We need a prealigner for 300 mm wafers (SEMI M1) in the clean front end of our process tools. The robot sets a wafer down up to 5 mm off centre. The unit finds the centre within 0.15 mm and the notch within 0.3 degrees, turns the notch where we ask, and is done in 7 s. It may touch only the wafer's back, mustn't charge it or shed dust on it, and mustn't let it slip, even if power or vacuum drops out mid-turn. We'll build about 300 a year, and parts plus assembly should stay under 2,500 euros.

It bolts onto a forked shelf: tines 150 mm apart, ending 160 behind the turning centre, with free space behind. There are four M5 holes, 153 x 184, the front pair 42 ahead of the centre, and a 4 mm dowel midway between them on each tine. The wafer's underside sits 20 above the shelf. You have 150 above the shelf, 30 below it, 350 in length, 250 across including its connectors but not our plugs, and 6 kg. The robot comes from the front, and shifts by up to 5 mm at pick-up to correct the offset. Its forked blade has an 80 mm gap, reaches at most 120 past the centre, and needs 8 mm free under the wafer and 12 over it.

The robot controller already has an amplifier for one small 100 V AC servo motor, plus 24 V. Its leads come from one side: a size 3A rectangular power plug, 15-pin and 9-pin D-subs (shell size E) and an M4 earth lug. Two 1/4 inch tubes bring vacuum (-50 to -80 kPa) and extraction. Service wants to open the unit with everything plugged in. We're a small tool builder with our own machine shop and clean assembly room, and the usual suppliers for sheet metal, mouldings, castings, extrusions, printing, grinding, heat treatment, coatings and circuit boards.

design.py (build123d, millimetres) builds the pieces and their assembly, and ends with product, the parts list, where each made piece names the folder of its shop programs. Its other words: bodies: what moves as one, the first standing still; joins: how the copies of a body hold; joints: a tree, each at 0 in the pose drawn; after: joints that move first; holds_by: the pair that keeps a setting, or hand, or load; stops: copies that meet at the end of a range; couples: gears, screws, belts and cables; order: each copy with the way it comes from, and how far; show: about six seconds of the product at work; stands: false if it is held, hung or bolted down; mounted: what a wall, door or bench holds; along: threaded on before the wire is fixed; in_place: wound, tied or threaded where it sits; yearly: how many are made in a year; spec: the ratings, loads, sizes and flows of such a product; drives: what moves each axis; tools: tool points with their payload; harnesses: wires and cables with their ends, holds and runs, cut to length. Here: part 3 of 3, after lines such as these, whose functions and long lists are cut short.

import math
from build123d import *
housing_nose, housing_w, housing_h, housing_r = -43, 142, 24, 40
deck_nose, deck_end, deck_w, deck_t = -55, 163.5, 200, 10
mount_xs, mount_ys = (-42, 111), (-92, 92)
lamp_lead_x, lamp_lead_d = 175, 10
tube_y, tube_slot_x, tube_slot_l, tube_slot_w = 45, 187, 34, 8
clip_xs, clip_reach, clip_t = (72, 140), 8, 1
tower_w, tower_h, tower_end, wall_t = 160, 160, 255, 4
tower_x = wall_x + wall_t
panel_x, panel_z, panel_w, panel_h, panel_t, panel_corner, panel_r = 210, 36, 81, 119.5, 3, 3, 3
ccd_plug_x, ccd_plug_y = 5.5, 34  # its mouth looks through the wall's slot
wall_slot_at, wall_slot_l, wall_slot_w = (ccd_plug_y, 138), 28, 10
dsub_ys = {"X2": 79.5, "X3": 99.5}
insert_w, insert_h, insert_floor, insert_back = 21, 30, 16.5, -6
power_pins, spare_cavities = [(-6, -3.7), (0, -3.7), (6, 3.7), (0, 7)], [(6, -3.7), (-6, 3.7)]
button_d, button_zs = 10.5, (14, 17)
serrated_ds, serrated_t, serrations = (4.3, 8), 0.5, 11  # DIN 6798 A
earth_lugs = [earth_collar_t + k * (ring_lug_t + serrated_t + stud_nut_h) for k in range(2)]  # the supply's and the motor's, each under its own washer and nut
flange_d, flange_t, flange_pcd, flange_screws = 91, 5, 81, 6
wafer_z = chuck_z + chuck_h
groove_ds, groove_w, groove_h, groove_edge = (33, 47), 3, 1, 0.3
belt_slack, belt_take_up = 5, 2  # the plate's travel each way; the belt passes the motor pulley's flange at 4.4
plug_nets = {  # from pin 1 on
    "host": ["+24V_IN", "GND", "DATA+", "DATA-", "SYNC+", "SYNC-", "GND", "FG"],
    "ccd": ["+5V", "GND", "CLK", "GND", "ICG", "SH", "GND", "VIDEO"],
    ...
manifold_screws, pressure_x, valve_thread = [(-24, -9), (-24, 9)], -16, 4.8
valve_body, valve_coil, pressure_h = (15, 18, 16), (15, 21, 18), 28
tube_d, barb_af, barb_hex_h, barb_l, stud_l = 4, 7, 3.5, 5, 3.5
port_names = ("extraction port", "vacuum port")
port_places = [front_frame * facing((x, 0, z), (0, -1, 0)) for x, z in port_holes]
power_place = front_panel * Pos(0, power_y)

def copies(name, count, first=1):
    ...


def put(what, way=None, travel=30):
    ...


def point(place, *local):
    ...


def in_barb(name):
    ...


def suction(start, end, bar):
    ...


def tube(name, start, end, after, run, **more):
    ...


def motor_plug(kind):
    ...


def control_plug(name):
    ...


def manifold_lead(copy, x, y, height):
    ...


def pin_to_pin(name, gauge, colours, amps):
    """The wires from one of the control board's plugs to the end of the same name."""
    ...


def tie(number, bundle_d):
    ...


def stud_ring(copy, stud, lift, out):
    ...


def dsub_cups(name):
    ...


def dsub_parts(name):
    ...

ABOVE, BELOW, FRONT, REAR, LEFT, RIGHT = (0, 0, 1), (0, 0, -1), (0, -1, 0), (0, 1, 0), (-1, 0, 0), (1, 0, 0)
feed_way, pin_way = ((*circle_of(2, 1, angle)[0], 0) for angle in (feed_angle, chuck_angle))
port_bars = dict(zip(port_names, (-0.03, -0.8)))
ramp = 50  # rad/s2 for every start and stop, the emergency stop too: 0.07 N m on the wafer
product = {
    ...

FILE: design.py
    "tools": [{"on": "Chuck-1", "at": [0, 0, wafer_z], "payload_kg": 0.128}],
    "stands": False,  # bolted to its host through the deck's overhang
    "mounted": ["Deck-1"],
    #   X1: three phases from the amplifier, 100 V 0.7 A, and earth: "Motor power" to the servo motor
    #   X2: 5 V 0.15 A, back-up battery and serial pair from the amplifier: "Signals" to the motor's encoder
    #       an RS-485 pair, a pair of angle pulses and their common from the controller: "Signals" to the control board's J1
    #   X3: 24 V 0.3 A from the controller: "Signals" to the control board's J1 and its 0.5 A fuse
    #     J2: 5 V 30 mA, three clocks, and the video back: "CCD" through the wall's slot
    #     J3: 5 V 20 mA, switched: "Lamp", held on the first tie mount, down through the deck
    #     J4: 24 V 42 mA, switched: "Valve". It is live only to vent the chuck, so a reset or a loss of 24 V leaves the wafer gripped
    #     J5: 24 V 15 mA, and 1 to 5 V back: "Pressure"
    #     The board's frame ground goes over the second tie mount to the screen stud; cable screens meet the panel at the D-sub shells
    #   Upper fitting: vacuum, -50 to -80 kPa: the check valve, which keeps the grip if the supply fails,
    #     "Supply tube" to the valve, "Chuck tube" on to the spindle
    #   Lower fitting: extraction, 5 l/min: "Extraction tube" from the belt room
    "harnesses": [
        tube("Chuck tube", "spindle", "chuck", "Clip screw-1", [56, "c1", 68, "c2", 74, [tube_slot_x - tube_slot_l / 2, tube_y, housing_h - tube_d]],
             holds={f"c{k}": {"by": f"Tube clip-{k}", "at": [x, tube_y, housing_h - clip_t - tube_d / 2], "along": RIGHT} for k, x in enumerate(clip_xs, 1)}),
        tube("Supply tube", "vacuum port", "supply", "Tension screw-1", [108]),
        tube("Extraction tube", "extraction port", "belt room", "Tension screw-1", [60]),
        # The next two are crimped to the panel and clamped under its studs on the bench, and only plugged in at this step
        {"name": "Motor power", "after": "@panel",
         "ends": {"motor": motor_plug("Micro-Fit 2x2"),
                  "x1": {"on": "X1 insert-1", "by": "screw", "at": point(power_place, 0, 0, insert_back), "out": REAR,
                         "pins": {name: point(power_place, *at, insert_back) for name, at in zip(("1", "2", "3", "PE"), power_pins)}},
                  "earth": stud_ring("Earth stud-1", 1, earth_lugs[0], (-1, 0, 2)),  # turned clear of the tip of X1's lower screw
                  "case": stud_ring("Earth stud-1", 1, earth_lugs[1], (1, 0, 0.5))},
         "holds": {"fork": {"at": [panel_x, -53, 71], "along": FRONT}},
         "runs": [{"via": ["motor", 22, "fork"], "cover": "sleeve"}, ["fork", 22, "x1"], ["fork", 34, "earth"], ["fork", 42, "case"]],
         "wires": [["U", "x1.1", "motor.1", "AWG22 red", 0.7], ["V", "x1.2", "motor.2", "AWG22 white", 0.7], ["W", "x1.3", "motor.3", "AWG22 black", 0.7],
                   ["PE", "x1.PE", "earth.1", "AWG20 green-yellow"], ["PE", "motor.4", "case.1", "AWG22 green-yellow"]]},
        {"name": "Signals", "after": "@panel",
         "ends": {"x2": dsub_cups("X2"), "x3": dsub_cups("X3"), "encoder": motor_plug("DF11 2x3"), "board": control_plug("host"),
                  "screen": stud_ring("Screen stud-1", 0, serrated_t, (-1, 0, 1.5))},
         "holds": {"fork": {"at": [panel_x, -54, panel_z + dsub_ys["X2"]], "along": REAR}, "tie": tie(2, 1.4)},
         "runs": [["x2", 16.5, "fork"],
                  {"via": ["fork", 42, "encoder"], "cover": "twisted"},
                  {"via": ["fork", 48, [panel_x - 2, -34, 123], "board"], "cover": "twisted"},
                  {"via": ["board", 64, [panel_x - 2, -42, 138], "x3"], "cover": "twisted"},
                  ["board", 115, [194, -34, 100], [184, -28, 50], "tie", 50, "screen"]],
         "wires": [
             *[[net, f"x2.{pin}", f"encoder.{k}", f"AWG26 {colour}", amps] for k, (net, pin, colour, amps) in enumerate(
                 (("+5V_ENC", 1, "red", 0.15), ("0V_ENC", 2, "black", 0.15), ("BAT+", 6, "orange", 0.01), ("BAT-", 7, "brown", 0.01),
                  ("SD+", 11, "blue", 0.02), ("SD-", 12, "white", 0.02)), 1)],
             *[[net, f"board.{k}", *wire] for k, (net, wire) in enumerate(zip(plug_nets["host"], (
                 ("x3.1", "AWG24 red", 0.3), ("x3.6", "AWG24 black", 0.3), ("x2.3", "AWG26 blue", 0.03), ("x2.8", "AWG26 white", 0.03),
                 ("x2.9", "AWG26 yellow", 0.03), ("x2.10", "AWG26 violet", 0.03), ("x2.5", "AWG26 grey", 0.03), ("screen.1", "AWG24 green"))), 1)]]},
        {"name": "CCD", "after": "Board screw-1",
         "ends": {"board": control_plug("ccd"), "ccd": {"board": "CCD board-1", "ref": "J1"}},
         "runs": [{"via": ["board", 65, [198, ccd_plug_y, 136], [tower_x, *wall_slot_at], "ccd"], "cover": "sleeve"}],
         "wires": pin_to_pin("ccd", "AWG28", ("red", "black", "yellow", "black", "orange", "blue", "black", "white"), 0.03)},
        {"name": "Lamp", "after": "Tie mount screw-1",
         "ends": {"board": control_plug("lamp") | {"after": "@wall"}, "lamp": {"board": "Lamp board-1", "ref": "J1"}},
         "holds": {"tie": tie(1, 2)},
         "runs": [{"via": ["lamp", 52, [lamp_lead_x, 8, 48], "tie", 60, [194, 36, 58], "board"], "cover": "twisted"}],
         "wires": pin_to_pin("lamp", "AWG26", ("red", "blue"), 0.02)},
        {"name": "Valve", "after": "@wall",
         "ends": {"board": control_plug("valve"), "valve": manifold_lead("Solenoid valve-1", 0, 4 - valve_body[1] / 2 - valve_coil[1], valve_coil[2] + 0.5)},
         "runs": [{"via": ["board", 85, [224, 30, 92], "valve"], "cover": "twisted"}],
         "wires": pin_to_pin("valve", "AWG26", ("red", "black"), 0.05)},
        {"name": "Pressure", "after": "@wall",
         "ends": {"board": control_plug("sensor"), "sensor": manifold_lead("Pressure sensor-1", pressure_x, 0, pressure_h)},
         "runs": [{"via": ["board", 65, "sensor"], "cover": "grey sleeve"}],
         "wires": pin_to_pin("sensor", "AWG26", ("brown", "black", "blue"), 0.02)},
    ],
    "order": [
        {"group": "seals", "steps": [  # the O-rings are stretched into their grooves
            put("Seal sleeve-1"),
            put(["Rotary seal-1", "Sleeve O-ring-1"], BELOW),
            put(["Rotary seal-2", "Sleeve O-ring-2"], ABOVE)]},
        {"group": "shaft", "steps": [
            put("Spindle-1"),
            put("Drive pin-1", pin_way, 50)]},
        {"group": "cartridge", "steps": [
            put("Spindle flange-1"),
            put("Barb fitting-1", feed_way, 40),
            put(["Bearing outer ring-1", "Bearing inner ring-1"], ABOVE),
            put("@seals", ABOVE),
            put(["Bearing outer ring-2", "Bearing inner ring-2"], ABOVE),
            put("Bearing retainer-1", ABOVE),
            put("@shaft", ABOVE, 40)]},  # a fitting cone leads it through the lips
        {"group": "lamp", "steps": [
            put("Lamp barrel-1"),
            put("Condenser lens-1", ABOVE)]},
        {"group": "ports", "steps": [
            put("Front frame-1"),
            put(["Push-in fitting-1", "Release button-1"], FRONT),
            put(["Push-in fitting-2", "Release button-2"], FRONT),
            put("Check valve-1", REAR),
            put(copies("Barb fitting", 2, 5), REAR)]},
        {"group": "pinion", "steps": [
            put("Motor pulley-1"),
            put("Pulley flange-1", BELOW)]},
        {"group": "motor", "steps": [
            put(["Motor case-1", "Motor shaft-1"]),
            put("Motor plate-1", BELOW),
            put(copies("Motor washer", 4), ABOVE, 80),
            put(copies("Motor screw", 4), ABOVE, 80),
            put("@pinion", BELOW),
            put("Pulley set screw-1", RIGHT, 40),
            put("Pulley set screw-2", REAR, 40)]},
        {"group": "valve", "steps": [
            put("Manifold-1"),
            put("Barb fitting-2", LEFT),
            put("Barb fitting-3", FRONT),
            put("Vent filter-1", REAR),
            put("Pressure sensor-1", ABOVE),
            put("Solenoid valve-1", ABOVE),
            put(copies("Valve screw", 2), ABOVE, 40)]},
        {"group": "sensor plate", "steps": [
            put("Lower sensor plate-1"),
            put("Window-1", BELOW)]},
        {"group": "lens", "steps": [
            put("Lens barrel-1"),
            put("Relay lens-1", BELOW),
            put("Aperture stop-1", BELOW),
            put("Objective lens-1", BELOW),
            put("Lens ring-1", BELOW)]},
        {"group": "camera", "steps": [
            put("Camera body-1"),
            put(copies("Camera dowel", 2), RIGHT),
            put("@lens", BELOW, 40),
            put("Focus screw-1", LEFT),
            put("CCD board-1", ABOVE),
            put(copies("CCD washer", 2), ABOVE),
            put(copies("CCD screw", 2), ABOVE)]},
        {"group": "wall", "steps": [
            put("Sensor wall-1"),
            put("@camera", LEFT),
            put(copies("Camera screw", 4), RIGHT),
            put(copies("Board spacer", 4), RIGHT),
            put("Control board-1", RIGHT),
            put(copies("Board screw", 4), RIGHT)]},
        {"group": "panel", "steps": [
            put("Connector panel-1"),
            put("Earth stud-1", REAR),
            put("Earth washer-1", REAR),
            put("Screen stud-1", REAR),
            put(copies("Earth nut", 2), FRONT),
            put("Earth nut-3", FRONT),
            put("Earth washer-2", REAR),
            put("Earth nut-4", REAR),
            put("Earth washer-3", REAR),
            put("Earth nut-5", REAR),
            put(dsub_parts("X2"), REAR),
            put(dsub_parts("X3"), REAR),
            put(copies("Jack post", 4), FRONT),
            put(["X1 housing-1", "X1 gasket-1", "X1 insert-1", "X1 latch-1", *copies("X1 contact", 4)], FRONT),
            put(copies("X1 screw", 2), FRONT, 50),
            put(["Vacuum label-1", *copies("Connector label", 3)], FRONT, 50)]},
        {"group": "hood", "steps": [
            put("Hood-1"),
            put("Window-2", BELOW)]},
        put("Deck-1"),
        put(copies("Frame dowel", 4), ABOVE),
        put("@cartridge", ABOVE, 40),
        put(copies("Flange screw", flange_screws), ABOVE),
        put(copies("Tie mount", 2), ABOVE),
        put(copies("Tie mount screw", 2), ABOVE),
        put("@lamp", BELOW, 40),
        put("Lamp board-1", BELOW),
        put(copies("Lamp screw", 2), BELOW),
        put("@ports", ABOVE),
        put("Rear frame-1", ABOVE),
        put(copies("Frame screw", 4), BELOW, 40),
        put("Barb fitting-4", ABOVE, 140),
        put("Tension block-1", ABOVE, 140),
        put(copies("Block screw", 2), ABOVE, 140),
        put("@valve", ABOVE, 140),
        put(copies("Manifold screw", 2), ABOVE, 140),
        put(copies("Tube clip", 2), BELOW),
        put(copies("Clip screw", 2), BELOW),  # the chuck tube goes on now, while no pulley covers its barb
        put("Preload ring-1", BELOW),
        put("Wave washer-1", BELOW),
        put("Chuck pulley-1", BELOW),
        put("Locknut-1", BELOW),
        put("@motor") | {"path": [[-belt_slack, 0, 0], [0, 0, 160]]},
        put(copies("Plate washer", 4), ABOVE, 140),
        put(copies("Plate screw", 4), ABOVE, 140),
        put("Belt-1") | {"in_place": "wound"},  # an endless belt, slipped over both pulleys from below with the plate slid toward the chuck
        put("Tension screw-1", RIGHT),
        {"group": "housing", "steps": [
            put("Drive housing-1"),
            put(copies("Housing dowel", 2), ABOVE)]},
        put("@housing", BELOW, 40),
        put(copies("Housing screw", 8), ABOVE, 150),
        put("@sensor plate", ABOVE, 130),
        put(copies("Sensor plate screw", 2), ABOVE, 140),
        put("@wall", ABOVE, 140),
        put(copies("Wall screw", 4), LEFT, 50),
        put("@panel", FRONT, 60),
        put(copies("Panel screw", 4), FRONT, 60),
        put("Chuck O-ring-1", ABOVE),
        put("Chuck-1", ABOVE),
        put(copies("Chuck washer", 3), ABOVE),
        put(copies("Chuck spring washer", 3), ABOVE),
        put(copies("Chuck screw", 3), ABOVE),
        put("@hood", LEFT, 50),
        put(copies("Hood screw", 2), LEFT, 60),
        put("Blank panel-1", REAR),
        put(copies("Panel screw", 4, 5), REAR),
        put("Cover-1", RIGHT, 100),
        put(copies("Cover screw", 4), FRONT, 60),
        put(copies("Cover screw", 4, 5), REAR, 40),
        put("Type label-1", FRONT, 50),
        put("Part label-1", REAR),
    ],
    "show": [
        {"light": True, "seconds": 0.3},
        {"move": {"chuck": 360}, "seconds": 2.5, "steady": True},
        {"move": {"chuck": 335}, "seconds": 0.6},
        {"move": {"chuck": 475}, "seconds": 1.3},
        {"move": {"X1 latch": 60}, "seconds": 0.8},
        {"move": {"X1 latch": 0}, "seconds": 0.8},
    ],

    "spec": {
        "size": [tower_end - deck_nose, None, tower_h],
        "grams": 5400,
        "wafer": 300, "rpm": 120, "volts": 24, "watts": 37, "mbar": 200, "range_c": [5, 40],  # 30 W of these are the motor's, at 100 V
        "off_centre": 5, "ramp_rad_s2": ramp,
        "wetted": ["Chuck-1", "Spindle-1", "Seal sleeve-1", "Spindle flange-1", "Manifold-1", "Front frame-1"],  # by air only; just the chuck touches the wafer
        "flows": [
            suction([0, 0, wafer_z - 2 * groove_h], in_barb("spindle"), port_bars["vacuum port"]),
            *[suction(in_barb(name), point(place, 0, 0, button_zs[0]), port_bars[name]) for name, place in zip(port_names, port_places)],
        ],
        "mates": [
            ["Chuck-1", "wafer chuck 300", [0, 0, wafer_z], ABOVE],  # a centre chuck: the wafer's edge stays free for the sensor
            ["Deck-1", f"holes {mount_xs[1] - mount_xs[0]} x {mount_ys[1] - mount_ys[0]}"],
            ["X1 housing-1", "heavy-duty connector size 3A"],
            ["X2 shell-1", "D-sub DE-15"],
            ["X3 shell-1", "D-sub DE-9"],
            *[[fitting, "push-in for tube 6.35"] for fitting in copies("Push-in fitting", 2)],
            ["Earth stud-1", "M4"],
        ],
    },
}
